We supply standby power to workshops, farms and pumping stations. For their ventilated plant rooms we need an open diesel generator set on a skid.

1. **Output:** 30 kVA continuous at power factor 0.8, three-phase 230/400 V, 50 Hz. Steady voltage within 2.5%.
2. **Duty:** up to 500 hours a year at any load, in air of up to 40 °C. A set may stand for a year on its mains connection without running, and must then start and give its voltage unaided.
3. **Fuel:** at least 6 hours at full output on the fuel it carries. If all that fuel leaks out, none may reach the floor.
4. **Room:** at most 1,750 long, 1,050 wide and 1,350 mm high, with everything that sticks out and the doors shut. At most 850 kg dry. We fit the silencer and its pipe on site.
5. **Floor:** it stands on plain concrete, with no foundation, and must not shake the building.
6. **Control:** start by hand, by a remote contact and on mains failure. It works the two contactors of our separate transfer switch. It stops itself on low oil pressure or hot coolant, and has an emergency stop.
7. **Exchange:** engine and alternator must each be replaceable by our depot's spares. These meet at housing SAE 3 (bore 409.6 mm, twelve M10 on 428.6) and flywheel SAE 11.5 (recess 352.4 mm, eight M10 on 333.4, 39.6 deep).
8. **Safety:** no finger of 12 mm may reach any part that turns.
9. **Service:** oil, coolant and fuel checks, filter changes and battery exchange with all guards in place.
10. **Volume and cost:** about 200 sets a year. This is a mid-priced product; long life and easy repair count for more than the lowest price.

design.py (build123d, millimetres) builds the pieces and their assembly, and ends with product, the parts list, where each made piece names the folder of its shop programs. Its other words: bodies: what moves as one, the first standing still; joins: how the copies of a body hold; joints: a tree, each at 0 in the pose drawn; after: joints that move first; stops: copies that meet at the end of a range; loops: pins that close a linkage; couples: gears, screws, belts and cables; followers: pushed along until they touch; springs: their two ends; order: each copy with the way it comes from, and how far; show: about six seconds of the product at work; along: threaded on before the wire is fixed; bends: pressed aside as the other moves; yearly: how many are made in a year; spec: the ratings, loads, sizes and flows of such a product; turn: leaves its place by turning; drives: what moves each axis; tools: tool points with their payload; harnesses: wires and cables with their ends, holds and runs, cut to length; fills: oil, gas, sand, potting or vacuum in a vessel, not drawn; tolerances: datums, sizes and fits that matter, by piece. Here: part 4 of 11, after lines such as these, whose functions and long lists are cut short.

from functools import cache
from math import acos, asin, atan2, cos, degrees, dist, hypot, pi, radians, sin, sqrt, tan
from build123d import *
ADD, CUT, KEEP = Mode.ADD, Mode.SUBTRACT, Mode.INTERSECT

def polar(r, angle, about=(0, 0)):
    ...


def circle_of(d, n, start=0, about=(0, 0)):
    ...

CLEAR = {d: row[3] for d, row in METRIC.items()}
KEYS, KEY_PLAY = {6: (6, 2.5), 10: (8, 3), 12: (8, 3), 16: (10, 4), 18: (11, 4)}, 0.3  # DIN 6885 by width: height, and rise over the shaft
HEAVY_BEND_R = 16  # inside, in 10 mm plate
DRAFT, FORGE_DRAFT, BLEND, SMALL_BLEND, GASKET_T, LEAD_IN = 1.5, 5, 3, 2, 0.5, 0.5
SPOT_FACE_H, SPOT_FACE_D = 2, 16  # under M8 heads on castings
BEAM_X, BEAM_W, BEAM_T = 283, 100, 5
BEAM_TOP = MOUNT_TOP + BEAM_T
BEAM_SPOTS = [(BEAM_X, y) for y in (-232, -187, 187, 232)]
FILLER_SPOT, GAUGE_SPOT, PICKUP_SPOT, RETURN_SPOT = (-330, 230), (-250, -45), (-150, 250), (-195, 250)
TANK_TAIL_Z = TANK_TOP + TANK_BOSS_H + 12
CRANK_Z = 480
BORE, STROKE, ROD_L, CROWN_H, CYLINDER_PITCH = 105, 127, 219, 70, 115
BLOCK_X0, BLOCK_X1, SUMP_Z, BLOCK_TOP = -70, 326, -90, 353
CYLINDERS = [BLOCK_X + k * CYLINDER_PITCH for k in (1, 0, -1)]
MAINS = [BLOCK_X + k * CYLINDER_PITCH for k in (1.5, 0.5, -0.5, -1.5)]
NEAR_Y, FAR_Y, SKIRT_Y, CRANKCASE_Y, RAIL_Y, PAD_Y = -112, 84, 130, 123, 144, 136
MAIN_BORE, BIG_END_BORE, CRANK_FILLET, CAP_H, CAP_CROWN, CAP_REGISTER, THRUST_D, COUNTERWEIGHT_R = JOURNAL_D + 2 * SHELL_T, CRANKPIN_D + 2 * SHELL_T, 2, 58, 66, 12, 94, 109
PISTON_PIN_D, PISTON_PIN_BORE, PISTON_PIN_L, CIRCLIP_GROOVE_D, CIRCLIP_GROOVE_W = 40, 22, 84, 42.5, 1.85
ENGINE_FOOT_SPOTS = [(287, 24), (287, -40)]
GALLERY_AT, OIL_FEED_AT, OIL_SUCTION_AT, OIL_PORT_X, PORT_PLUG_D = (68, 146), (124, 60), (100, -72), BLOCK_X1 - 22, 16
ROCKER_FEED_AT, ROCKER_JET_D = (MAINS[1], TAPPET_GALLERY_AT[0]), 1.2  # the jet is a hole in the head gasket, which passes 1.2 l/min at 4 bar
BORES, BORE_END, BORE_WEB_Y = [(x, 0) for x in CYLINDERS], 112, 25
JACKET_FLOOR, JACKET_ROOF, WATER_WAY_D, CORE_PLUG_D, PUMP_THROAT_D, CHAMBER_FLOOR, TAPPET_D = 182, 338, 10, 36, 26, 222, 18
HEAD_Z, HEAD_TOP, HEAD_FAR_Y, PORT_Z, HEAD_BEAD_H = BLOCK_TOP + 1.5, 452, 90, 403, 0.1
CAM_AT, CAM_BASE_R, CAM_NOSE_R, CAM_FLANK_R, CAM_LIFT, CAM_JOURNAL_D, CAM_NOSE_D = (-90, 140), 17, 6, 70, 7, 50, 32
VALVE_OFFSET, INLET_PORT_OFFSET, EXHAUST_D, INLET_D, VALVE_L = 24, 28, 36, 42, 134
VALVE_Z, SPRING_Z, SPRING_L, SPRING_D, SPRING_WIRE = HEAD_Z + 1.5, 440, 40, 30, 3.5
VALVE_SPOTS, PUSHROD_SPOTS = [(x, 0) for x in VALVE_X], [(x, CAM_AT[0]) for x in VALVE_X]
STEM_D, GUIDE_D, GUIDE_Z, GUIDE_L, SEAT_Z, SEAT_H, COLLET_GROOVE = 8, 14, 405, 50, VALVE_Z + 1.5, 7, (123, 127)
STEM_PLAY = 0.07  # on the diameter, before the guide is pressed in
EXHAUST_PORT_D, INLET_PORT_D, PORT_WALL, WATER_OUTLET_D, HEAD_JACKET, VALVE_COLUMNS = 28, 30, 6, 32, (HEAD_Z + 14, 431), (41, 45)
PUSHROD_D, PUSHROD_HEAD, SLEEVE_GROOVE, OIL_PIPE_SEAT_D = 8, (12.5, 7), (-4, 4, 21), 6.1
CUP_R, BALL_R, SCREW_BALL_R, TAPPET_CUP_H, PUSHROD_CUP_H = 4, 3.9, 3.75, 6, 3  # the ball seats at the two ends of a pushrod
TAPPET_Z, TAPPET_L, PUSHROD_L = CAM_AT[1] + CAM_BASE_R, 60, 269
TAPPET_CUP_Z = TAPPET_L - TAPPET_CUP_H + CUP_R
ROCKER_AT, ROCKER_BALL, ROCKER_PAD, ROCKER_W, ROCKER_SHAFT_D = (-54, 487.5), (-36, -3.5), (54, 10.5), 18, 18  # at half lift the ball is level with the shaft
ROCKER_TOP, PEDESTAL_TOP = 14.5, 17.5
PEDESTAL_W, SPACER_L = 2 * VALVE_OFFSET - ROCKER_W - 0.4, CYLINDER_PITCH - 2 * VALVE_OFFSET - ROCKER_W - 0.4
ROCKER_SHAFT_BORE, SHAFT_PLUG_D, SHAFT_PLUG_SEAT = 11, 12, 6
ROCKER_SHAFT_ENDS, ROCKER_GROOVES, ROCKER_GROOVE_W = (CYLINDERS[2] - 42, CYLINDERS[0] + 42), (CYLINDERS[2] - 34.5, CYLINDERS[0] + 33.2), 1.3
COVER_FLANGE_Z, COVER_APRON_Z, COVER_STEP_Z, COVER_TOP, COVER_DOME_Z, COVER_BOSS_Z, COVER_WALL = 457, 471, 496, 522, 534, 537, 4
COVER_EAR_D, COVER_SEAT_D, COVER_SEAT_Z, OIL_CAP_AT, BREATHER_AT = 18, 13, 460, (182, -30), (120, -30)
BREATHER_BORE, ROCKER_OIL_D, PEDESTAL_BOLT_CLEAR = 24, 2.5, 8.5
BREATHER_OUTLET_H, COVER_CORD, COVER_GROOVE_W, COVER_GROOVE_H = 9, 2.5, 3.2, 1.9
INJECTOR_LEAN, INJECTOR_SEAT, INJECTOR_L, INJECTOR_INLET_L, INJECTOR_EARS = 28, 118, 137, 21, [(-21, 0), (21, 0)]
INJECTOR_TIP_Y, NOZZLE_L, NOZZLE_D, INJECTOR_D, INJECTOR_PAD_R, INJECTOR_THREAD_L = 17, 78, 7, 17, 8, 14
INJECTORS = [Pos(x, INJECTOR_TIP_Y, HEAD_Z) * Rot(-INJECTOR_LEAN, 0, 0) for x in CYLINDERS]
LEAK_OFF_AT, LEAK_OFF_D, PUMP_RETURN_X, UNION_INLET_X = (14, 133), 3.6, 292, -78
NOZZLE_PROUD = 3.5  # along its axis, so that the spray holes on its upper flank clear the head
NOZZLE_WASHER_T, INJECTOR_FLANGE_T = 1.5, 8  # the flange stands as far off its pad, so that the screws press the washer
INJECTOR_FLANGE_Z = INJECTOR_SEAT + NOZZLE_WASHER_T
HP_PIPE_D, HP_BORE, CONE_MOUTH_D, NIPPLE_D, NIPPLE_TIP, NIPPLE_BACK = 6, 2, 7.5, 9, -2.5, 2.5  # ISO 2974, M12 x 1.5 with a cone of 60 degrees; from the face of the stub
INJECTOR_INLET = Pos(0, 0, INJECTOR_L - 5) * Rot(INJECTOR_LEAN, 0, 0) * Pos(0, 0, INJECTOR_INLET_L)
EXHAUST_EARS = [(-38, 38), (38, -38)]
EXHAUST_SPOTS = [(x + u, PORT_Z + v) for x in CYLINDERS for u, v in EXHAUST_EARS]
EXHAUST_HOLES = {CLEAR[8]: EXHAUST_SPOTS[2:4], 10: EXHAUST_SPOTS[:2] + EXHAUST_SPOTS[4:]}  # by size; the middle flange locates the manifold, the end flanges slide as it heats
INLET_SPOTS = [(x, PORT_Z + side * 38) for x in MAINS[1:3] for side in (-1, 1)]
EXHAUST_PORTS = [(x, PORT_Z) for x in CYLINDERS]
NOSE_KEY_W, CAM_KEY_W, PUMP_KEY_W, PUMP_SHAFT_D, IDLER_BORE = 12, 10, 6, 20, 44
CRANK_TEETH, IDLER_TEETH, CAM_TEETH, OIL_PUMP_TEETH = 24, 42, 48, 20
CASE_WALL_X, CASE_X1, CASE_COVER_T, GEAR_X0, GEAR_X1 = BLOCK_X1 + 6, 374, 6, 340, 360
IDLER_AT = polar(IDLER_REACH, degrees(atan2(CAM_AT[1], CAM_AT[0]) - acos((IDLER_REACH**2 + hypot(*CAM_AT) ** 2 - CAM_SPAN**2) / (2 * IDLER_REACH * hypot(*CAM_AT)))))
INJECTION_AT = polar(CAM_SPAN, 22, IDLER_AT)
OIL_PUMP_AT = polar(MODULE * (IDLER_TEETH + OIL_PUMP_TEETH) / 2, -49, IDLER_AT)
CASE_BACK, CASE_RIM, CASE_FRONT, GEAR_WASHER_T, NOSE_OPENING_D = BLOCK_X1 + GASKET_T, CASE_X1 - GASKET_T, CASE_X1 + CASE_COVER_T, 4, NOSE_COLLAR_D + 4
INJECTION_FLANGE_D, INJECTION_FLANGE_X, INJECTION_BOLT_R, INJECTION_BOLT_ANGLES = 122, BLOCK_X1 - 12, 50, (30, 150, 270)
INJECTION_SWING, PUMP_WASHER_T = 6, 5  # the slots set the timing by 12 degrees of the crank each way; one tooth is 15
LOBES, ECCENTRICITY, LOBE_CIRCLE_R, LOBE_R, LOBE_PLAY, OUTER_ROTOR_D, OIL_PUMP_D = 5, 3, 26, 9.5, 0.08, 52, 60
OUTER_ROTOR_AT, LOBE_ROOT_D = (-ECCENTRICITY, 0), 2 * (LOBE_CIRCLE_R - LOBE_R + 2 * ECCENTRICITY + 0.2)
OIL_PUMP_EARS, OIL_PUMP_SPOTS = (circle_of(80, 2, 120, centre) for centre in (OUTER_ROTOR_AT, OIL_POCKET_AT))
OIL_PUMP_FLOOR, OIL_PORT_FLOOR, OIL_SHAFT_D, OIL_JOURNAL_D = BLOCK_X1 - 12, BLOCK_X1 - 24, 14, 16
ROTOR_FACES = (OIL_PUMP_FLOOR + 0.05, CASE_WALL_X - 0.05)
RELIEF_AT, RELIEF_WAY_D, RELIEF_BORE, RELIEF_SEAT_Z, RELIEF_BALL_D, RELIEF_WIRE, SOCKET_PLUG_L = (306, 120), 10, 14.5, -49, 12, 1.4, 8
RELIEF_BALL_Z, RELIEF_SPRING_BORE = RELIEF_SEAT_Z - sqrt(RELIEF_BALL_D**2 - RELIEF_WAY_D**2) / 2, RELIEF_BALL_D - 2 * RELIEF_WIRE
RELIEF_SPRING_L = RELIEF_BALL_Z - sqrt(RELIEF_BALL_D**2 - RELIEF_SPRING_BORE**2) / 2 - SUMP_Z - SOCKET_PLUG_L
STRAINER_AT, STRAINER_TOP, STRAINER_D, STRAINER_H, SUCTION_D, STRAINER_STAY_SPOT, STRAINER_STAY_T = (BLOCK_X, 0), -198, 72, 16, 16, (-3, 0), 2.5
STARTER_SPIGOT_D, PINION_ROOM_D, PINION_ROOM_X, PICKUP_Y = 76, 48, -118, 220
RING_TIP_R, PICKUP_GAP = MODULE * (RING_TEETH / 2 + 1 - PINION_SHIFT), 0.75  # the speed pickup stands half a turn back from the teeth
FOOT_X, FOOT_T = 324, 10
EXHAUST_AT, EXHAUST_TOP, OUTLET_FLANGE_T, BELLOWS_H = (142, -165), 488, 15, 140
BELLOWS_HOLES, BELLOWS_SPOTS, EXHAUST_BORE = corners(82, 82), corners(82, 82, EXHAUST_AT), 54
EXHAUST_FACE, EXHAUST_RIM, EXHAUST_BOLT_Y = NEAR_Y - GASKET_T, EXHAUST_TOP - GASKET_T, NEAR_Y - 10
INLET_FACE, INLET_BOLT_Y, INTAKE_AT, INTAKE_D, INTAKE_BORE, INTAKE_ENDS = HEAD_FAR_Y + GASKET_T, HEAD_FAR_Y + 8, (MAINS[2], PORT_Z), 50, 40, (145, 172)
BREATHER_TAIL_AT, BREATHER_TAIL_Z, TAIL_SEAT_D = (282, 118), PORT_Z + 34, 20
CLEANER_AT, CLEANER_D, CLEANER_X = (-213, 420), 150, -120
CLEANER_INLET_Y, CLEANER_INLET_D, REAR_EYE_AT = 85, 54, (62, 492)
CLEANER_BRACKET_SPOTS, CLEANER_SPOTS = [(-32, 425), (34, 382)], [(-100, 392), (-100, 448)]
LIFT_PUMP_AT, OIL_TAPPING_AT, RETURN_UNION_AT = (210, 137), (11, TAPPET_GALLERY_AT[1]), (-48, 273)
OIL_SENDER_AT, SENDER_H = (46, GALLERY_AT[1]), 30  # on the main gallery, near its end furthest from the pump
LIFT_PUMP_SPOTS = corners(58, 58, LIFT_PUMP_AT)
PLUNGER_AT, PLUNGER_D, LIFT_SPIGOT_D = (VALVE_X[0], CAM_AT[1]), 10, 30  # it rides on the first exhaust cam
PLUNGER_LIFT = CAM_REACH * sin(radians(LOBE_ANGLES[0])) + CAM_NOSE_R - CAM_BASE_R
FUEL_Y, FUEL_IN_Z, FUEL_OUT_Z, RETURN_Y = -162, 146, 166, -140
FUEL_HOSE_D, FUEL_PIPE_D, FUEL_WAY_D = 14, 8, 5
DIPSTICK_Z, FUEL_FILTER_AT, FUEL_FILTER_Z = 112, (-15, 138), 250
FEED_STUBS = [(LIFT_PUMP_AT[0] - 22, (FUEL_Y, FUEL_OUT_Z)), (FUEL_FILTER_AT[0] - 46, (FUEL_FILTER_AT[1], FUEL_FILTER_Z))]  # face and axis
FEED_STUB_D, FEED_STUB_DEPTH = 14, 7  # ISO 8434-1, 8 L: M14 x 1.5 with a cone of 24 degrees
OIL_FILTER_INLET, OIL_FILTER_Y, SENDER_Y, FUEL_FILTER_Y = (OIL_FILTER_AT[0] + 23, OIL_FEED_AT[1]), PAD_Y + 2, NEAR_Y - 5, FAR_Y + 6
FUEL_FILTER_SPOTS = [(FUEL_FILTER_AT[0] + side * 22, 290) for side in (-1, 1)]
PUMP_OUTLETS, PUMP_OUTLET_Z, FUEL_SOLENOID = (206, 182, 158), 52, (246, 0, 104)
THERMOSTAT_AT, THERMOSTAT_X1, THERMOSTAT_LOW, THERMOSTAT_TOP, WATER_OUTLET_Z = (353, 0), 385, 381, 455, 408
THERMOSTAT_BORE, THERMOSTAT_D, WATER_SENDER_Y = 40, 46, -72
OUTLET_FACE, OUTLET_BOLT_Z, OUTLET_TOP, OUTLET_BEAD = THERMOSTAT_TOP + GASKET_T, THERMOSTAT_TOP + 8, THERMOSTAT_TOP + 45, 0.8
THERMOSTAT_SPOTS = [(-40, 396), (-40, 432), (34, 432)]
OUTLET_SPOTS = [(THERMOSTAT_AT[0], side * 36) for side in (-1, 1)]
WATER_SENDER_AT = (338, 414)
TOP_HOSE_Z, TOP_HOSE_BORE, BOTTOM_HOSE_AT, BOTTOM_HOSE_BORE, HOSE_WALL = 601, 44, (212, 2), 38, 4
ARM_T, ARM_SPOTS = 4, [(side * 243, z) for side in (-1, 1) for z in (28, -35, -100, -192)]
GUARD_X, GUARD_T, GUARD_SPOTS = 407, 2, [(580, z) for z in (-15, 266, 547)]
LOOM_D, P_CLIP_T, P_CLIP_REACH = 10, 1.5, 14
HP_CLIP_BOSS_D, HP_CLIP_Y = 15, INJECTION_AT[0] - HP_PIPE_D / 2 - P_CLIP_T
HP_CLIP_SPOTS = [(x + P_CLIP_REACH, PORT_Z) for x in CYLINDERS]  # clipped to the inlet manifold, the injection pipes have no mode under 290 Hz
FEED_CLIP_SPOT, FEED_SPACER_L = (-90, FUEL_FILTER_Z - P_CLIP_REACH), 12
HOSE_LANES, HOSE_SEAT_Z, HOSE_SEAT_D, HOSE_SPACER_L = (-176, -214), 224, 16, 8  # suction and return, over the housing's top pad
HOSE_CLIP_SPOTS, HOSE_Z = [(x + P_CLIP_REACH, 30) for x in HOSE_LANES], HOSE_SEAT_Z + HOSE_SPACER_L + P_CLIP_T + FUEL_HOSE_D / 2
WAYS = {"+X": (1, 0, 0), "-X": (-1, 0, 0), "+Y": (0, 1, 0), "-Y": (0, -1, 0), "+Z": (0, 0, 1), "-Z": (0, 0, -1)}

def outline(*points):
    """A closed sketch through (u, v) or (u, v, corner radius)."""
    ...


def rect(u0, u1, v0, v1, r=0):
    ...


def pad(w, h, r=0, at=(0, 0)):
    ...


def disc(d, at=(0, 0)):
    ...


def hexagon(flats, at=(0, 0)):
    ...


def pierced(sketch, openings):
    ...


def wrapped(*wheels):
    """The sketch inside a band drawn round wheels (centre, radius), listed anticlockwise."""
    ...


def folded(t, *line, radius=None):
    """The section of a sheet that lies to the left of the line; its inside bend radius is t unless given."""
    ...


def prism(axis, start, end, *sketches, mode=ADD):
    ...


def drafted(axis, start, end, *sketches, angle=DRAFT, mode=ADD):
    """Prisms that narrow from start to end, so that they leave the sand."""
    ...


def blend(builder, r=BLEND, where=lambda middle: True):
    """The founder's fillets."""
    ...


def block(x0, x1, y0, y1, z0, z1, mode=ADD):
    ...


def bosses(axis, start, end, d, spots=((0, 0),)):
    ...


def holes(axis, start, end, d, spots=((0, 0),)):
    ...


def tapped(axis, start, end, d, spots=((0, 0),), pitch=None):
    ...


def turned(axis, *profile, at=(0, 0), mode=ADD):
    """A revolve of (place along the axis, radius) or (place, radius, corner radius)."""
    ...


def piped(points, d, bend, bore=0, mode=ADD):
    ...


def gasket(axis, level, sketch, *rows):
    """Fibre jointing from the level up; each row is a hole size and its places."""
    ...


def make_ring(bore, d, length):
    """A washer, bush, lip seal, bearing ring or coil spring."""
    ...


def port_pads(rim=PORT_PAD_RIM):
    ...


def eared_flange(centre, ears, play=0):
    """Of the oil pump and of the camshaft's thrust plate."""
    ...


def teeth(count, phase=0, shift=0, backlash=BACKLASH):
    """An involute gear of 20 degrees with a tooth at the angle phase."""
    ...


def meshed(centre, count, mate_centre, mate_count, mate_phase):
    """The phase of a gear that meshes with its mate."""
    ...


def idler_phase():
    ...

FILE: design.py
def ball_seat(centre):
    turned("Z", (centre - CUP_R, 0), (centre - CUP_R, CUP_R, CUP_R), (centre + CUP_R, CUP_R), (centre + CUP_R, 0), mode=CUT)


@cache
def make_tappet(stock=0):
    r = TAPPET_D / 2 - 0.02
    with BuildPart() as tappet:
        turned("Z", (0, 0), (0, 16), (5, 16), (5, r + stock, 0.8), (TAPPET_L - 1 - stock, r + stock), (TAPPET_L, r - 1), (TAPPET_L, 0))
        ball_seat(TAPPET_CUP_Z)
    return tappet.part


def pushrod_blank():
    """About the centre of the tappet's cup."""
    (head_d, head_h), r, top = PUSHROD_HEAD, PUSHROD_D / 2, PUSHROD_L - CUP_R + PUSHROD_CUP_H
    with BuildPart() as blank:
        turned("Z", (-CUP_R, 0), (-CUP_R, BALL_R, BALL_R), (TAPPET_CUP_H, BALL_R), (TAPPET_CUP_H + 1, r), (top - head_h, r), (top - head_h, head_d / 2), (top, head_d / 2), (top, 0))
    return blank.part


@cache
def make_pushrod():
    with BuildPart() as rod:
        add(pushrod_blank())
        ball_seat(PUSHROD_L)
    return rod.part


@cache
def rocker_casting():
    reach, rise = ROCKER_PAD
    with BuildPart() as rocker:
        bosses("X", -ROCKER_W / 2, ROCKER_W / 2, 28)
        prism("X", -7, 7, outline((-44, 3.5, 2), (0, -11), (reach, rise - 2), (reach, rise + 7), (10, ROCKER_TOP), (-44, ROCKER_TOP)), disc(16, ROCKER_PAD))
    return rocker.part


@cache
def make_rocker():
    with BuildPart() as rocker:
        add(rocker_casting())
        holes("X", -ROCKER_W, ROCKER_W, ROCKER_SHAFT_D)
        holes("Z", -12, ROCKER_TOP, 8, [(0, ROCKER_BALL[0])])
        holes("Z", 0, ROCKER_TOP, ROCKER_OIL_D)  # spills oil along the arms
    return rocker.part


@cache
def make_adjusting_screw():
    with BuildPart() as screw:
        turned("Z", (-CUP_R, 0), (-CUP_R, SCREW_BALL_R, SCREW_BALL_R), (1, SCREW_BALL_R), (2, 4), (24, 4), (24, 0))
        prism("Z", 22, 24, pad(8, 1.2), mode=CUT)
    return screw.part


def make_rocker_shaft():
    with BuildPart() as shaft:
        prism("X", *ROCKER_SHAFT_ENDS, pierced(disc(ROCKER_SHAFT_D - 0.04), [disc(ROCKER_SHAFT_BORE)]))
        for x, inward in zip(ROCKER_SHAFT_ENDS, (1, -1)):
            holes("X", x, x + inward * SHAFT_PLUG_SEAT, SHAFT_PLUG_D)
        for x in ROCKER_GROOVES:
            prism("X", x, x + ROCKER_GROOVE_W, pierced(disc(ROCKER_SHAFT_D), [disc(ROCKER_SHAFT_D - 1)]), mode=CUT)
        holes("Z", -10, 10, PEDESTAL_BOLT_CLEAR, BORES)
        holes("Z", -10, 10, ROCKER_OIL_D, VALVE_SPOTS)  # down to each rocker's bearing, up to its spill hole
        holes("Z", -10, 0, 5, [(MAINS[1], 0)])
    return shaft.part


def pedestal_section():
    foot = HEAD_TOP - ROCKER_AT[1]
    return outline((-18, foot), (18, foot), (14, foot + 20, 20), (14, PEDESTAL_TOP, 4), (-14, PEDESTAL_TOP, 4), (-14, foot + 20, 20))


@cache
def make_pedestal():
    with BuildPart() as pedestal:
        prism("X", -PEDESTAL_W / 2, PEDESTAL_W / 2, pierced(pedestal_section(), [disc(ROCKER_SHAFT_D)]))
        holes("Z", HEAD_TOP - ROCKER_AT[1], PEDESTAL_TOP, PEDESTAL_BOLT_CLEAR)
    return pedestal.part


def valve_section(d, stock=0):
    """Face, margin, seat at 45 degrees, tulip and stem."""
    r = (STEM_D - STEM_PLAY) / 2 + stock
    return (0, 0), (0, d / 2), (1.5 + stock, d / 2), (4.5 + stock, d / 2 - 3), (9, r, 8), (VALVE_L, r), (VALVE_L, 0)


@cache
def make_valve(d):
    with BuildPart() as valve:
        turned("Z", *valve_section(d))
        prism("Z", *COLLET_GROOVE, pierced(disc(STEM_D), [disc(STEM_D - 2)]), mode=CUT)
    return valve.part


@cache
def make_piston_pin(stock=0):
    with BuildPart() as pin:
        bosses("Z", 0, PISTON_PIN_L, PISTON_PIN_D - 0.02 + 2 * stock)
        chamfer(pin.edges().filter_by(GeomType.CIRCLE), 0.8 + stock)
        holes("Z", 0, PISTON_PIN_L, PISTON_PIN_BORE)
    return pin.part


def make_gear_washer():
    return make_ring(13, 50, GEAR_WASHER_T)


def make_rocker_spacer():
    return make_ring(ROCKER_SHAFT_D + 0.2, 22, SPACER_L)


def make_oil_feed_sleeve():
    """It spaces two rockers, and leads the oil from its pipe round the shaft and into it."""
    with BuildPart() as sleeve:
        prism("X", -SPACER_L / 2, SPACER_L / 2, pierced(disc(30), [disc(ROCKER_SHAFT_D + 0.04)]))
        holes("X", *SLEEVE_GROOVE)
        holes("Z", -15, 0, OIL_PIPE_SEAT_D)
    return sleeve.part

def rocker_pipe_run():
    (x, y), (shaft_y, shaft_z) = ROCKER_FEED_AT, ROCKER_AT
    return 6, 4, 12, (x, y, HEAD_TOP - 12), (x, y, shaft_z + y - shaft_y), (x, *polar(10.5, 225, ROCKER_AT))


def make_rocker_oil_pipe():
    return make_tube(*rocker_pipe_run())


def make_valve_spring(lift):
    return make_ring(SPRING_D - 2 * SPRING_WIRE, SPRING_D, SPRING_L - lift)


@cache
def make_spring_retainer():
    underside = SPRING_Z + SPRING_L - VALVE_Z
    with BuildPart() as retainer:
        turned("Z", (120, 5.5), (120, 11), (underside, 11), (underside, 15), (129, 15), (129, 7.5))
    return retainer.part


@cache
def make_collet():
    with BuildPart() as collet:
        turned("Z", (120, 4), (120, 5.5), (129, 7.5), (129, 4), (127, 4), (127, 3), (123, 3), (123, 4))
        block(-8, 8, -8, 0.4, 120, 129, CUT)
    return collet.part


# Engine fittings


def make_engine_foot(side):
    """side: 1 the far one."""
    sole, inner = BEAM_TOP - CRANK_Z, PAD_Y + FOOT_T + HEAVY_BEND_R
    with BuildPart() as foot:
        prism("X", FOOT_X - FOOT_T, FOOT_X, outline((inner + 4, sole + 28), (262, sole + 28), (262, 44, 10), (inner + 4, 44)))
        prism("Z", -62, 44, folded(FOOT_T, (262, PAD_Y), (FOOT_X, PAD_Y), (FOOT_X, inner + 10), radius=HEAVY_BEND_R))
        prism("Y", inner + 4, 262, folded(FOOT_T, (BEAM_X - 40, sole), (FOOT_X, sole), (FOOT_X, sole + 30), radius=HEAVY_BEND_R))
        holes("Y", PAD_Y, PAD_Y + FOOT_T, CLEAR[12], ENGINE_FOOT_SPOTS)
        holes("Z", sole, sole + FOOT_T, CLEAR[12], BEAM_SPOTS[2:])
        holes("X", FOOT_X - FOOT_T, FOOT_X, CLEAR[10], ARM_SPOTS[4:])
        if side < 0:
            mirror(about=Plane.XZ, mode=Mode.REPLACE)
    return foot.part


def make_data_plate():
    with BuildPart() as plate:
        prism("Z", 0, 1, pad(128, 54, 2))
    return plate.part


def exhaust_flange(rim=0):
    upper, lower = EXHAUST_EARS
    return wrapped((upper, 10 + rim), ((0, 0), 27 + rim), (lower, 10 + rim), ((0, 0), 27 + rim))


def bellows_flange():
    return pad(104, 104, 11)


def exhaust_log(wall):
    """The manifold's outside, or the gas inside its wall; it parts on the axis of the outlet."""
    r, low = EXHAUST_BORE / 2 + PORT_WALL - wall, PORT_Z - 12 + wall
    with BuildPart() as log:
        for side in (wall - 182, -134 - wall):
            drafted("Y", EXHAUST_AT[1], side, rect(wall - 38, 280 - wall, PORT_Z - 27 + wall, PORT_Z + 27 - wall, 16 - wall))
        fillet(log.faces().filter_by(Axis.Y).edges(), 12 - wall)
        turned("Z", (low, 0), (low, r, 20 - wall), (EXHAUST_RIM, r), (EXHAUST_RIM, 0), at=EXHAUST_AT)
        if not wall:
            blend(log, 4)
        bosses("Y", -150, EXHAUST_FACE, EXHAUST_PORT_D + 2 * (PORT_WALL - wall), EXHAUST_PORTS)
    return log.part


@cache
def exhaust_skin():
    (x, y), under, r = EXHAUST_AT, EXHAUST_TOP - OUTLET_FLANGE_T, EXHAUST_BORE / 2 + PORT_WALL
    with BuildPart() as skin:
        for side in (-53, 53):
            drafted("Y", y, y + side, rect(x - 51.8, x + 51.8, under, EXHAUST_TOP + 2))
        prism("Z", PORT_Z, EXHAUST_RIM, Pos(x, y) * bellows_flange(), mode=KEEP)
        turned("Z", (under - 5, 0), (under - 5, r), (under - 1, r, 4), (under + 2, r + 10), (under + 2, 0), at=EXHAUST_AT)  # the neck flares into the flange
        add(exhaust_log(0))
        prism("Y", EXHAUST_BOLT_Y - SPOT_FACE_H, EXHAUST_FACE, *port_pads(0))
        blend(skin, SMALL_BLEND, lambda middle: middle.Y > -130 or abs(middle.X - x) > 60)
    return skin.part


@cache
def make_exhaust_gasket():
    return gasket("Z", 0, exhaust_flange(), (EXHAUST_PORT_D + 1, [(0, 0)]), (CLEAR[8], EXHAUST_EARS))


def make_bellows_gasket():
    return gasket("Z", -GASKET_T, bellows_flange(), (EXHAUST_BORE, [(0, 0)]), (CLEAR[8], BELLOWS_HOLES))


def make_exhaust_manifold():
    with BuildPart() as manifold:
        add(exhaust_skin())
        add(exhaust_log(PORT_WALL), mode=CUT)
        for d, spots in EXHAUST_HOLES.items():
            holes("Y", EXHAUST_BOLT_Y, NEAR_Y, d, spots)
        holes("Y", EXHAUST_BOLT_Y, EXHAUST_BOLT_Y - SPOT_FACE_H, SPOT_FACE_D, EXHAUST_SPOTS)
        holes("Z", EXHAUST_TOP - OUTLET_FLANGE_T, EXHAUST_TOP, 8, BELLOWS_SPOTS)
    return manifold.part


def make_exhaust_bellows():
    folds = [point for z in range(20, 98, 8) for point in ((z, 30), (z, 36, 2), (z + 4.5, 36, 2), (z + 4.5, 30))]
    with BuildPart() as bellows:
        turned("Z", (0, 27), (0, 30), *folds, (102, 30), (102, 46, 3), (BELLOWS_H - 12, 46), (BELLOWS_H - 12, 50), (BELLOWS_H, 50, 2), (BELLOWS_H, 42), (106, 42), (106, 27))
        prism("Z", 0, 10, pierced(bellows_flange(), [disc(EXHAUST_BORE), *[disc(CLEAR[8], spot) for spot in BELLOWS_HOLES]]))
    return bellows.part


@cache
def inlet_flange():
    end, lug_x, lug_z = 304, BREATHER_TAIL_AT[0] - 20, BREATHER_TAIL_Z + 8
    with BuildSketch() as flange:
        add([rect(8, end, PORT_Z - 33, PORT_Z + 33, 18), *[pad(22, 96, 10, (x, PORT_Z)) for x in MAINS[1:3]]])
        add(outline((lug_x, PORT_Z), (end, PORT_Z), (end, lug_z, 7), (lug_x, lug_z, 5)))  # behind the breather's boss
        fillet([corner for corner in flange.vertices() if abs(abs(corner.Y - PORT_Z) - 33) < 0.01 and 40 < corner.X < BREATHER_TAIL_AT[0]], BLEND)
    return flange.face()


def inlet_mouth(wall):
    return rect(12 + wall, 300 - wall, PORT_Z - 29 + wall, PORT_Z + 29 - wall, 14 - wall)


def inlet_plenum(wall):
    """The manifold's outside, or the air inside its wall."""
    with BuildPart() as plenum:
        drafted("Y", INLET_FACE, 142 - wall, inlet_mouth(wall))
        fillet(plenum.edges().group_by(Axis.Y)[-1], 8 - wall)
    return plenum.part


@cache
def inlet_skin():
    x, y = BREATHER_TAIL_AT
    with BuildPart() as skin:
        add(inlet_plenum(0))
        drafted("Y", INLET_FACE, y + 13, rect(x - 13, x + 13, PORT_Z + 10, BREATHER_TAIL_Z + 3, BLEND))
        blend(skin)
        drafted("Y", INLET_FACE, INLET_BOLT_Y, inlet_flange())
        drafted("Y", 130, INTAKE_ENDS[1], disc(INTAKE_D + 5.5, INTAKE_AT))
        drafted("Y", 130, HP_CLIP_Y, *[disc(HP_CLIP_BOSS_D, spot) for spot in HP_CLIP_SPOTS])
        blend(skin, SMALL_BLEND)
    return skin.part


def make_inlet_gasket():
    return gasket("Y", HEAD_FAR_Y, pierced(inlet_flange(), [inlet_mouth(5)]), (CLEAR[8], INLET_SPOTS))


def make_inlet_manifold():
    with BuildPart() as manifold:
        add(inlet_skin())
        add(inlet_plenum(5), mode=CUT)
        prism("Y", *INTAKE_ENDS, pierced(disc(INTAKE_D + 10, INTAKE_AT), [disc(INTAKE_D, INTAKE_AT)]), mode=CUT)
        holes("Y", 130, INTAKE_ENDS[1], INTAKE_BORE, [INTAKE_AT])
        holes("Z", BREATHER_TAIL_Z, HEAD_TOP, TAIL_SEAT_D, [BREATHER_TAIL_AT])
        holes("Z", PORT_Z, BREATHER_TAIL_Z, 12, [BREATHER_TAIL_AT])  # M12 x 1.5
        holes("Y", HEAD_FAR_Y, INLET_BOLT_Y, CLEAR[8], INLET_SPOTS)
        tapped("Y", HP_CLIP_Y, HP_CLIP_Y - 11, 6, HP_CLIP_SPOTS)
    return manifold.part


def make_cleaner_bracket():
    """It is the rear lifting eye too; the hook passes beside the rocker cover."""
    t = 5
    with BuildPart() as bracket:
        prism("Z", 350, 500, folded(t, (CLEANER_X + t, -122), (CLEANER_X + t, -66), (BLOCK_X0, -66), (BLOCK_X0, 52)))
        prism("X", BLOCK_X0 - t, BLOCK_X0, wrapped(((10, 450), 40), (REAR_EYE_AT, 28)))
        holes("X", BLOCK_X0 - t, BLOCK_X0, CLEAR[10], CLEANER_BRACKET_SPOTS)
        holes("X", BLOCK_X0 - t, BLOCK_X0, 30, [REAR_EYE_AT])
        holes("X", CLEANER_X, CLEANER_X + t, CLEAR[8], CLEANER_SPOTS)
    return bracket.part


def make_air_cleaner():
    (x, z), r = CLEANER_AT, CLEANER_D / 2
    with BuildPart() as drum:
        turned("Y", (-130, 0), (-130, r + 4), (-118, r + 4), (-118, r), (130, r, 10), (130, 25), (160, 25), (160, 0), at=CLEANER_AT)
        prism("X", x, CLEANER_X, rect(-116, -80, z - r + 3, z + r - 3, 5))  # saddle
        turned("Z", (z - 126, 0), (z - 126, 14), (z - 100, 29, 10), (z - 60, 29), (z - 60, 0), at=(x - 8, -85))  # dust valve
        bosses("X", x - r - 32, x, CLEANER_INLET_D + 6, [(CLEANER_INLET_Y, z)])
        holes("X", x - r - 32, x, CLEANER_INLET_D, [(CLEANER_INLET_Y, z)])
        holes("Y", -130, 124, CLEANER_D - 6, [CLEANER_AT])
        holes("Y", 120, 160, 44, [CLEANER_AT])
        turned("Z", (z - 124, 0), (z - 124, 12), (z - 98, 26), (z - 58, 26), (z - 58, 0), at=(x - 8, -85), mode=CUT)
        prism("Z", z - 126, z - 124, pad(1, 22, 0, (x - 8, -85)), mode=CUT)
        holes("X", CLEANER_X - 14, CLEANER_X, 8, CLEANER_SPOTS)
    return drum.part


def make_cleaner_lid():
    r = CLEANER_D / 2
    with BuildPart() as lid:
        turned("Y", (-172, 0), (-172, r + 1, 8), (-140, r + 1), (-140, r + 4), (-130, r + 4), (-130, r - 3), (-168, r - 3, 5), (-168, 0), at=CLEANER_AT)
        prism("Y", -156, -130, *[pad(10, 16, 2, (CLEANER_AT[0] + side * (r + 4), CLEANER_AT[1])) for side in (-1, 1)])  # clips
    return lid.part


@cache
def make_tube(d, bore, bend, *points):
    with BuildPart() as tube:
        piped(points, d, bend, bore)
    return tube.part


def make_intake_hose():
    x, z = CLEANER_AT
    return make_tube(58, 50, 42, (x, 134, z), (x, 240, z), (-112, 240, z), (-40, 240, 512), (MAINS[2], 240, 512), (MAINS[2], 240, PORT_Z), (MAINS[2], 146, PORT_Z))


def make_breather_hose():
    (x, y), z = BREATHER_AT, COVER_BOSS_Z + BREATHER_OUTLET_H
    return make_tube(17, 11, 18, (x, y + 29, z), (x, 56, z), (175, 56, 556), (212, 56, 556), (245, 70, 535), (*BREATHER_TAIL_AT, 532), (*BREATHER_TAIL_AT, BREATHER_TAIL_Z + 6))


def make_oil_cap():
    with BuildPart() as cap:
        turned("Z", (-10, 0), (-10, 15), (0, 15), (0, 22), (12, 22, 3), (12, 0))
        holes("Z", 0, 12, 8, circle_of(48, 8))
    return cap.part


def make_oil_filter():
    """Spin-on: thread M20 x 1.5, sealing ring 62 x 71."""
    with BuildPart() as can:
        turned("Z", (3, 10), (3, 31), (0, 31), (0, 35.5), (4, 35.5), (4, 46.5), (140, 46.5, 12), (140, 0), (120, 0), (120, 10))
        holes("Z", 3, 10, 7, circle_of(46, 8))
    return can.part


def make_filter_nipple():
    with BuildPart() as nipple:
        bosses("Z", -13, 17, 20)
        prism("Z", -13, 17, hexagon(12), mode=CUT)
    return nipple.part


def suction_pipe_run():
    (y, z), low = OIL_SUCTION_AT, -150
    return SUCTION_D, SUCTION_D - 3, 24, (OIL_PORT_X - 7, y, z), (274, y, z), (226, y - 8, low), (*STRAINER_AT, low), (*STRAINER_AT, STRAINER_TOP - 3)


def make_suction_pipe():
    return make_tube(*suction_pipe_run())


def make_oil_strainer():
    r, neck, low = STRAINER_D / 2, SUCTION_D / 2 + 0.05, -STRAINER_H
    with BuildPart() as bell:
        turned("Z", (-3, neck), (6, neck), (6, 11), (0, 11, 2), (0, r, 4), (low, r), (low, r - 1.5), (low + 2, r - 1.5), (low + 2, r - 5), (-3, r - 5, 2))
    return bell.part


def make_strainer_screen():
    r = STRAINER_D / 2
    slots = [rect(side * 1.5, side * sqrt((r - 5) ** 2 - y**2), y - 0.6, y + 0.6) for y in range(-27, 28, 3) for side in (-1, 1)]
    with BuildPart() as screen:
        prism("Z", 1 - STRAINER_H, 2 - STRAINER_H, pierced(disc(STRAINER_D - 3.3), slots))
    return screen.part


def make_strainer_stay():
    x, t = MAINS[2] + STRAINER_STAY_SPOT[0], STRAINER_STAY_T
    with BuildPart() as stay:
        prism("Y", -10, 10, folded(t, (STRAINER_AT[0] - 16, STRAINER_TOP + t), (x + 14, STRAINER_TOP + t), (x + 14, -CAP_CROWN), (x - 9, -CAP_CROWN)))
        holes("Z", -CAP_CROWN - t, -CAP_CROWN, 7.5, [(x, 0)])
    return stay.part


def make_dipstick():
    with BuildPart() as stick:
        prism("Z", -270, -20, pad(5, 0.6))  # the blade bends out past the inlet manifold
        turned("Z", (-20, 0), (-20, 5.09), (0, 5.09), (0, 8), (6, 8), (6, 3), (64, 3), (64, 0))
        prism("Y", -3.5, 3.5, pierced(disc(34, (0, 78)), [disc(22, (0, 78))]))
    return stick.part


@cache
def make_sender():
    with BuildPart() as sender:
        turned("Z", (-9, 0), (-9, 6), (0, 6), (0, 8), (22, 8, 2), (22, 2), (SENDER_H, 2), (SENDER_H, 0))
        prism("Z", 0, 8, hexagon(19))
    return sender.part


def make_speed_pickup():
    with BuildPart() as pickup:
        bosses("Z", RING_TIP_R + PICKUP_GAP - PICKUP_Y, 20, 16)
        prism("Z", 0, 6, hexagon(22))
    return pickup.part


def make_coolant_heater():
    with BuildPart() as heater:
        turned("Z", (-42, 0), (-42, 8), (-7, 8), (-7, 18.07), (0, 18.07), (0, 21), (24, 21, 4), (24, 0))
    return heater.part


def feed_socket(face, axis):
    r = FUEL_PIPE_D / 2
    turned("X", (face, 0), (face, r + 1.05), (face + 5, r), (face + FEED_STUB_DEPTH, r), (face + FEED_STUB_DEPTH, 0), at=axis, mode=CUT)


@cache
def make_cutting_ring():
    """The nut drives it into the stub's cone, where it bites on the pipe."""
    bite = FUEL_PIPE_D / 2 - 0.02
    with BuildPart() as ring:
        turned("Z", (-3, bite), (-3, 4.42), (1, 5.26), (1, 5.8), (2, 5.8), (3.5, 4.3), (3.5, bite))
    return ring.part


@cache
def make_feed_nut():
    with BuildPart() as nut:
        prism("Z", -8, 7, hexagon(17))
        turned("Z", (-8, 0), (-8, FEED_STUB_D / 2), (0.8, FEED_STUB_D / 2), (3.6, 4.2), (7, 4.2), (7, 0), mode=CUT)
    return nut.part


def lift_pump_flange():
    return pad(72, 74, 7, LIFT_PUMP_AT)


def make_lift_pump_gasket():
    return gasket("Y", -PAD_Y - GASKET_T, lift_pump_flange(), (LIFT_SPIGOT_D + 1, [PLUNGER_AT]), (CLEAR[6], LIFT_PUMP_SPOTS))


def make_lift_pump():
    x, z = LIFT_PUMP_AT
    with BuildPart() as pump:
        prism("Y", -PAD_Y - 8, -PAD_Y - GASKET_T, lift_pump_flange())
        bosses("Y", -PAD_Y - 8, -CRANKCASE_Y, LIFT_SPIGOT_D - 0.2, [PLUNGER_AT])
        prism("Y", -176, -PAD_Y - GASKET_T, pad(38, 76, 6, LIFT_PUMP_AT), pad(66, 32, 6, LIFT_PUMP_AT))
        turned("Y", (-176, 0), (-176, 17), (-190, 17, 4), (-190, 7), (-195, 7), (-195, 0), at=(x, z + 2))
        bosses("X", x - 50, x, 8, [(FUEL_Y, FUEL_IN_Z)])
        prism("X", x - 20, x - 11, rect(-177, FUEL_Y + 12, FUEL_OUT_Z - 12, FUEL_OUT_Z + 12), mode=CUT)  # room for the union nut
        bosses("X", FEED_STUBS[0][0], x, FEED_STUB_D, [(FUEL_Y, FUEL_OUT_Z)])
        feed_socket(*FEED_STUBS[0])
        holes("Y", -154, -CRANKCASE_Y, PLUNGER_D + 0.05, [PLUNGER_AT])
        holes("X", x - 50, x, FUEL_WAY_D, [(FUEL_Y, FUEL_IN_Z), (FUEL_Y, FUEL_OUT_Z)])
        holes("Z", FUEL_IN_Z - 5, FUEL_OUT_Z + 5, 12, [(x, FUEL_Y)])  # the pumping chamber with its two valves
        holes("Y", -PAD_Y - 8, -PAD_Y, CLEAR[6], LIFT_PUMP_SPOTS)
    return pump.part


def make_lift_plunger():
    sole = CAM_AT[0] - CAM_BASE_R - PLUNGER_LIFT
    with BuildPart() as plunger:
        bosses("Y", sole - 3, sole, LIFT_SPIGOT_D - 2, [PLUNGER_AT])
        bosses("Y", sole - 38, sole, PLUNGER_D, [PLUNGER_AT])
    return plunger.part


def feed_pipe_run():
    """Diameter, bore, bend radius and the corners."""
    behind = BLOCK_X0 - FEED_SPACER_L - P_CLIP_T - FUEL_PIPE_D / 2
    start, end = ((face + FEED_STUB_DEPTH, *axis) for face, axis in FEED_STUBS)
    return (FUEL_PIPE_D, 6, 18, start, (142, FUEL_Y, FUEL_OUT_Z), (32, FUEL_Y, 230), (-22, FUEL_Y, 230), (-60, FUEL_Y, FUEL_FILTER_Z),
            (behind, -130, FUEL_FILTER_Z), (behind, FUEL_FILTER_AT[1], FUEL_FILTER_Z), end)


def make_feed_pipe():
    return make_tube(*feed_pipe_run())


def make_filter_hose():
    x, y = FUEL_FILTER_AT
    return make_tube(FUEL_HOSE_D, FUEL_PIPE_D, 24, (x + 38, y, FUEL_FILTER_Z), (72, y, FUEL_FILTER_Z), (88, *INJECTION_AT), (140, *INJECTION_AT))


def make_suction_hose():
    tail = TANK_TAIL_Z - CRANK_Z
    return make_tube(FUEL_HOSE_D, FUEL_PIPE_D, 32, (LIFT_PUMP_AT[0] - 34, FUEL_Y, FUEL_IN_Z), (120, FUEL_Y, FUEL_IN_Z), (40, -170, 153), (-50, -175, 174), (-138, -175, 212), (-200, -160, 252), (HOSE_LANES[0], -60, HOSE_Z),
                     (HOSE_LANES[0], 112, HOSE_Z), (*PICKUP_SPOT, 120), (*PICKUP_SPOT, tail))


def make_return_hose():
    tail, z = TANK_TAIL_Z - CRANK_Z, RETURN_UNION_AT[1]
    return make_tube(FUEL_HOSE_D, FUEL_PIPE_D, 32, (-120, RETURN_Y, z), (-185, RETURN_Y, z), (-236, -125, 260), *[(HOSE_LANES[1], y, HOSE_Z) for y in (-20, 112)], (*RETURN_SPOT, 120), (*RETURN_SPOT, tail))


def leak_off_line():
    """Where the injectors' tees lie in a row along x."""
    return tuple(round(value, 2) for value in (INJECTORS[0] * Pos(0, *LEAK_OFF_AT)).position)[1:]


def leak_off_hose(*points):
    return make_tube(7, LEAK_OFF_D - 0.2, 16, *points)


def make_pump_return_hose():
    (y, z), line = INJECTION_AT, leak_off_line()
    return leak_off_hose((PUMP_RETURN_X, y, z + 78), (PUMP_RETURN_X, y, 280), (312, y, 440), (312, *line), (CYLINDERS[0] + 7, *line))


def make_injector_link_hose():
    return leak_off_hose((7, *leak_off_line()), (CYLINDER_PITCH - 7, *leak_off_line()))


def make_leak_off_hose():
    (y, z), low = leak_off_line(), RETURN_UNION_AT[1]
    return leak_off_hose((UNION_INLET_X, RETURN_Y + 11, low), (UNION_INLET_X, y, low), (UNION_INLET_X, y, z), (CYLINDERS[2] - 7, y, z))


def make_return_union():
    x, z = RETURN_UNION_AT
    with BuildPart() as union:
        turned("X", (-138, 0), (-138, 4), (-119, 4), (-119, 7), (-84, 7), (-84, 8.5), (x + 10, 8.5, 4), (x + 10, 0), at=(RETURN_Y, z))
        prism("X", -100, -88, hexagon(19, (RETURN_Y, z)))
        bosses("Y", RETURN_Y, NEAR_Y + 4, 12, [RETURN_UNION_AT])
        prism("Y", NEAR_Y - 12, SENDER_Y, hexagon(19, RETURN_UNION_AT))
        bosses("Y", RETURN_Y, RETURN_Y + 24, LEAK_OFF_D, [(UNION_INLET_X, z)])
        holes("Y", RETURN_Y, RETURN_Y + 24, 2.5, [(UNION_INLET_X, z)])
        holes("X", -138, UNION_INLET_X + 4, 5, [(RETURN_Y, z)])
    return union.part


def make_fuel_filter():
    (x, y), z = FUEL_FILTER_AT, FUEL_FILTER_Z
    with BuildPart() as can:
        turned("Z", (z - 130, 0), (z - 130, 38, 10), (z - 18, 38), (z - 18, 36), (z + 16, 36, 5), (z + 16, 0), at=FUEL_FILTER_AT)
        prism("X", x - 32, x + 32, outline((FAR_Y + 6, z), (y, z), (y, z + 14), (FAR_Y + 14, z + 14), (FAR_Y + 14, z + 52), (FAR_Y + 6, z + 52)))
        bosses("X", FEED_STUBS[1][0], x, FEED_STUB_D, [(y, z)])
        bosses("X", x, x + 54, 8, [(y, z)])
        feed_socket(*FEED_STUBS[1])
        holes("X", FEED_STUBS[1][0], x + 54, FUEL_WAY_D, [(y, z)])  # the way through the element
        holes("Y", FAR_Y, FAR_Y + 14, CLEAR[8], FUEL_FILTER_SPOTS)
    return can.part


def make_injection_pump():
    rim = INJECTION_FLANGE_D / 2
    slots = [wrapped(*[(polar(INJECTION_BOLT_R, a + side * INJECTION_SWING), CLEAR[8] / 2) for side in (-1, 1)]) for a in INJECTION_BOLT_ANGLES]
    with BuildPart() as pump:
        turned("X", (124, 0), (124, 4), (142, 4), (142, 32, 4), (220, 32), (220, 38), (INJECTION_FLANGE_X, 36), (INJECTION_FLANGE_X, rim), (BLOCK_X1, rim), (BLOCK_X1, 24.97), (CASE_WALL_X - 1, 24.97), (CASE_WALL_X - 1, 0))
        prism("Z", 0, 76, rect(226, 300, -26, 26, 8))  # governor
        bosses("Z", 76, FUEL_SOLENOID[2], 26, [FUEL_SOLENOID[:2]])
        prism("Z", 76, 92, pierced(disc(LEAK_OFF_D, (PUMP_RETURN_X, 0)), [disc(2.5, (PUMP_RETURN_X, 0))]))
        bosses("Y", -34, 40, 28, [(250, -32)])  # advance piston
        bosses("Z", 0, PUMP_OUTLET_Z, 12, [(x, 0) for x in PUMP_OUTLETS])
        holes("X", 280, CASE_WALL_X, 25.05)
        holes("X", 124, 220, FUEL_WAY_D)  # the ways through the distributor head
        holes("Z", 0, PUMP_OUTLET_Z, 2, [(x, 0) for x in PUMP_OUTLETS])
        add([Pos(x, 0, PUMP_OUTLET_Z) * cone_seat() for x in PUMP_OUTLETS], mode=CUT)
        prism("X", INJECTION_FLANGE_X, BLOCK_X1, *slots, mode=CUT)
    return pump.part


def make_injection_pump_shaft():
    with BuildPart() as shaft:
        bosses("X", 280, CASE_WALL_X + 0.1, 25)
        bosses("X", 280, GEAR_X1 - 1, 19.98)
        bosses("X", GEAR_X1 - 1, GEAR_X1 + PUMP_WASHER_T + 15, 14)
        block(CASE_WALL_X + 4, GEAR_X1 - 4, -PUMP_KEY_W / 2, PUMP_KEY_W / 2, 0, PUMP_SHAFT_D / 2 + KEYS[PUMP_KEY_W][1])
    return shaft.part


def make_oil_pump():
    """The body, which is open toward the ports in the block."""
    with BuildPart() as body:
        bosses("X", OIL_PUMP_FLOOR + 0.3, BLOCK_X1, OIL_PUMP_D - 0.05, [OUTER_ROTOR_AT])
        prism("X", BLOCK_X1, GEAR_X0 - 0.5, eared_flange(OUTER_ROTOR_AT, OIL_PUMP_EARS))
        holes("X", OIL_PUMP_FLOOR, CASE_WALL_X, OUTER_ROTOR_D, [OUTER_ROTOR_AT])
        holes("X", CASE_WALL_X, GEAR_X0, OIL_JOURNAL_D)
        holes("X", BLOCK_X1, GEAR_X0, CLEAR[6], OIL_PUMP_EARS)
        holes("X", CASE_WALL_X, GEAR_X0, CLEAR[10], OIL_PUMP_EARS)
        chamfer(body.edges().group_by(Axis.X)[0], LEAD_IN)
    return body.part


def inner_lobes(steps):
    """Points of the trochoid that the outer rotor's round lobes roll out."""
    points = []
    for angle in (k * 360 / (LOBES * steps) for k in range(LOBES * steps)):
        throw = Vector(polar(ECCENTRICITY, (LOBES + 1) * angle))
        lobe = Vector(polar(LOBE_CIRCLE_R, angle)) - throw
        points.append(lobe + (throw * LOBES - lobe).normalized() * (LOBE_R + LOBE_PLAY))
    return points


def make_inner_rotor():
    with BuildPart() as rotor:
        prism("X", *ROTOR_FACES, Face(Wire([Edge.make_spline(inner_lobes(48), periodic=True)])))
        holes("X", *ROTOR_FACES, OIL_SHAFT_D)
    return rotor.part


def make_outer_rotor():
    with BuildPart() as rotor:
        bosses("X", *ROTOR_FACES, 2 * LOBE_R, circle_of(2 * LOBE_CIRCLE_R, LOBES + 1))
        prism("X", *ROTOR_FACES, pierced(disc(OIL_PUMP_D), [disc(LOBE_ROOT_D)]))
        prism("X", *ROTOR_FACES, disc(OUTER_ROTOR_D - 0.1), mode=KEEP)
        blend(rotor, 1)
    return rotor.part


def oil_pump_shaft_profile(stock=0):
    """Rotor and gear are pressed on against the front journal."""
    rear, tight, front = OIL_SHAFT_D / 2 - 0.03 + stock, OIL_SHAFT_D / 2 + 0.025 + stock, OIL_JOURNAL_D / 2 - 0.03 + stock
    return [(OIL_PORT_FLOOR + 1, rear - 0.5), (OIL_PORT_FLOOR + 2, rear), (OIL_PUMP_FLOOR + 0.5, rear), (OIL_PUMP_FLOOR + 1.5, tight), (ROTOR_FACES[1], tight),
            (ROTOR_FACES[1], front), (GEAR_X0, front), (GEAR_X0, tight), (GEAR_X1 - 1.5, tight), (GEAR_X1, tight - 0.5)]


def make_oil_pump_shaft(stock=0):
    with BuildPart() as shaft:
        turned("X", (OIL_PORT_FLOOR + 1, 0), *oil_pump_shaft_profile(stock), (GEAR_X1, 0))
    return shaft.part


def make_relief_ball():
    with BuildPart() as ball:
        Sphere(RELIEF_BALL_D / 2)
    return ball.part


def make_relief_spring():
    return make_ring(RELIEF_SPRING_BORE, RELIEF_BALL_D, RELIEF_SPRING_L)


def make_oil_pump_gear():
    with BuildPart() as gear:
        prism("X", GEAR_X0, GEAR_X1, teeth(OIL_PUMP_TEETH, meshed(OIL_PUMP_AT, OIL_PUMP_TEETH, IDLER_AT, IDLER_TEETH, idler_phase())))
        holes("X", GEAR_X0, GEAR_X1, OIL_SHAFT_D)
    return gear.part


@cache
def make_injector():
    shoulder, flange = NOZZLE_L + NOZZLE_WASHER_T, (INJECTOR_FLANGE_Z, INJECTOR_FLANGE_Z + INJECTOR_FLANGE_T)
    with BuildPart() as injector:
        turned("Z", (-NOZZLE_PROUD, 0), (-NOZZLE_PROUD, 3.45, 2), (shoulder, 3.45), (shoulder, 8.45), (INJECTOR_L, 8.45, 2), (INJECTOR_L, 0))
        extrude(INJECTOR_INLET * disc(12), -INJECTOR_INLET_L)
        prism("Z", *flange, wrapped((INJECTOR_EARS[0], 7), ((0, 0), 12), (INJECTOR_EARS[1], 7), ((0, 0), 12)))
        holes("Z", *flange, CLEAR[6], INJECTOR_EARS)
        prism("X", -5, 5, wrapped(((0, LEAK_OFF_AT[1]), 3.5), (LEAK_OFF_AT, 3.5)))  # leak-off tee
        bosses("X", -20, 20, LEAK_OFF_D, [LEAK_OFF_AT])
        holes("X", -20, 20, 2.5, [LEAK_OFF_AT])
        holes("Z", -NOZZLE_PROUD, INJECTOR_L - 3, 2.4)  # the way past the needle
        extrude(INJECTOR_INLET * disc(HP_BORE), -INJECTOR_INLET_L, mode=CUT)
        add(INJECTOR_INLET * cone_seat(), mode=CUT)
    return injector.part


def cone_level(d):
    """Where a union's cone is so wide."""
    return (d - CONE_MOUTH_D) / 2 / tan(radians(30))


def cone_seat():
    return Solid.make_cone(CONE_MOUTH_D / 2, HP_BORE / 4, -cone_level(HP_BORE / 2), Plane((0, 0, 0), z_dir=WAYS["-Z"]))


@cache
def pipe_nipple():
    """It is upset on the pipe's end once the nut is on."""
    with BuildPart() as nipple:
        turned("Z", (NIPPLE_TIP, HP_BORE / 2), (NIPPLE_TIP, CONE_MOUTH_D / 2 + NIPPLE_TIP * tan(radians(30))), (cone_level(NIPPLE_D), NIPPLE_D / 2), (NIPPLE_BACK, NIPPLE_D / 2), (NIPPLE_BACK, HP_BORE / 2))
    return nipple.part

def injection_pipe_run(k, level):
    """Both ends point down, and stop at this level over the faces of their stubs."""
    x, (y, z) = CYLINDERS[k], INJECTION_AT
    knee, end = (tuple((INJECTORS[k] * INJECTOR_INLET * Pos(0, 0, rise)).position) for rise in (32, level))
    return HP_PIPE_D, HP_BORE, 13, (PUMP_OUTLETS[k], y, z + PUMP_OUTLET_Z + level), (PUMP_OUTLETS[k], y, 270), (x, y, 345), (x, y, knee[2]), knee, end


def make_injection_pipe(k):
    start, *_, end = injection_pipe_run(k, 0)[3:]
    with BuildPart() as pipe:
        add(make_tube(*injection_pipe_run(k, NIPPLE_BACK)))
        add([Pos(face) * pipe_nipple() for face in (start, end)])
    return pipe.part


@cache
def make_union_nut():
    with BuildPart() as nut:
        prism("Z", -9, 7, pierced(hexagon(17), [disc(HP_PIPE_D + 0.3)]))
        holes("Z", -9, NIPPLE_BACK, 12)
    return nut.part


def thermostat_lobes(stock=0):
    """The body round the chamber, and the lug for the sender."""
    z = WATER_SENDER_AT[1]
    return rect(-53, 47, THERMOSTAT_LOW - stock, THERMOSTAT_TOP + stock, 4), rect(WATER_SENDER_Y - stock, -30, z - 15, z + 15, 4)


def thermostat_section():
    body, lug = thermostat_lobes()
    return (body + lug).face()


def thermostat_casting():
    body, lug = thermostat_lobes(4)
    with BuildPart() as casting:
        drafted("X", CASE_BACK, THERMOSTAT_X1, body)
        drafted("X", CASE_BACK, WATER_SENDER_AT[0] + 13, lug)
        blend(casting)
    return casting.part


def make_thermostat_gasket():
    return gasket("X", BLOCK_X1, thermostat_section(), (WATER_OUTLET_D, [(0, WATER_OUTLET_Z)]), (CLEAR[8], THERMOSTAT_SPOTS))


def make_thermostat_housing():
    with BuildPart() as housing:
        add(thermostat_casting())
        block(BLOCK_X1, GUARD_X, WATER_SENDER_Y, HEAD_FAR_Y, THERMOSTAT_LOW, THERMOSTAT_TOP, KEEP)
        holes("X", BLOCK_X1, THERMOSTAT_AT[0], WATER_OUTLET_D, [(0, WATER_OUTLET_Z)])
        holes("Z", THERMOSTAT_LOW + 10, THERMOSTAT_TOP, THERMOSTAT_BORE, [THERMOSTAT_AT])
        holes("Z", THERMOSTAT_TOP - 1.5, THERMOSTAT_TOP, THERMOSTAT_D, [THERMOSTAT_AT])
        holes("Z", THERMOSTAT_LOW, WATER_OUTLET_Z, 12, [THERMOSTAT_AT])  # M12 x 1.5, for the bypass
        holes("X", BLOCK_X1, THERMOSTAT_X1, CLEAR[8], THERMOSTAT_SPOTS)
        tapped("Z", THERMOSTAT_TOP, THERMOSTAT_TOP - 14, 6, OUTLET_SPOTS)
        holes("Y", WATER_SENDER_Y, WATER_SENDER_Y + 14, 12, [WATER_SENDER_AT])  # M12 x 1.5
        holes("Y", WATER_SENDER_Y, -5, 10.5, [WATER_SENDER_AT])
    return housing.part


def make_thermostat():
    with BuildPart() as thermostat:
        turned("Z", (-30, 0), (-30, 7), (-12, 7), (-12, 12), (-1.5, 12), (-1.5, 22.9), (0, 22.9), (0, 12), (12, 4), (12, 0))
        holes("Z", -1.5, 0, 5, circle_of(30, 8))
    return thermostat.part


def outlet_flange():
    return wrapped((OUTLET_SPOTS[0], 8), (THERMOSTAT_AT, 26.5), (OUTLET_SPOTS[1], 8), (THERMOSTAT_AT, 26.5))


def make_outlet_gasket():
    return gasket("Z", THERMOSTAT_TOP, outlet_flange(), (THERMOSTAT_BORE, [THERMOSTAT_AT]), (CLEAR[6], OUTLET_SPOTS))


def outlet_blank(stock=0):
    """About its own axis, with a bead that keeps the hose on."""
    r, top = TOP_HOSE_BORE / 2, OUTLET_TOP
    with BuildPart() as blank:
        turned("Z", (top - 5, 0), (top - 5, r + OUTLET_BEAD), (top - 3, r + OUTLET_BEAD), (top, r - 0.5), (top, 0))
        bosses("Z", OUTLET_BOLT_Z, top - 5, 2 * (r + stock))
        bosses("Z", OUTLET_FACE, OUTLET_BOLT_Z, 89)
        holes("Z", OUTLET_FACE, top, 2 * (r - 4))
    return blank.part
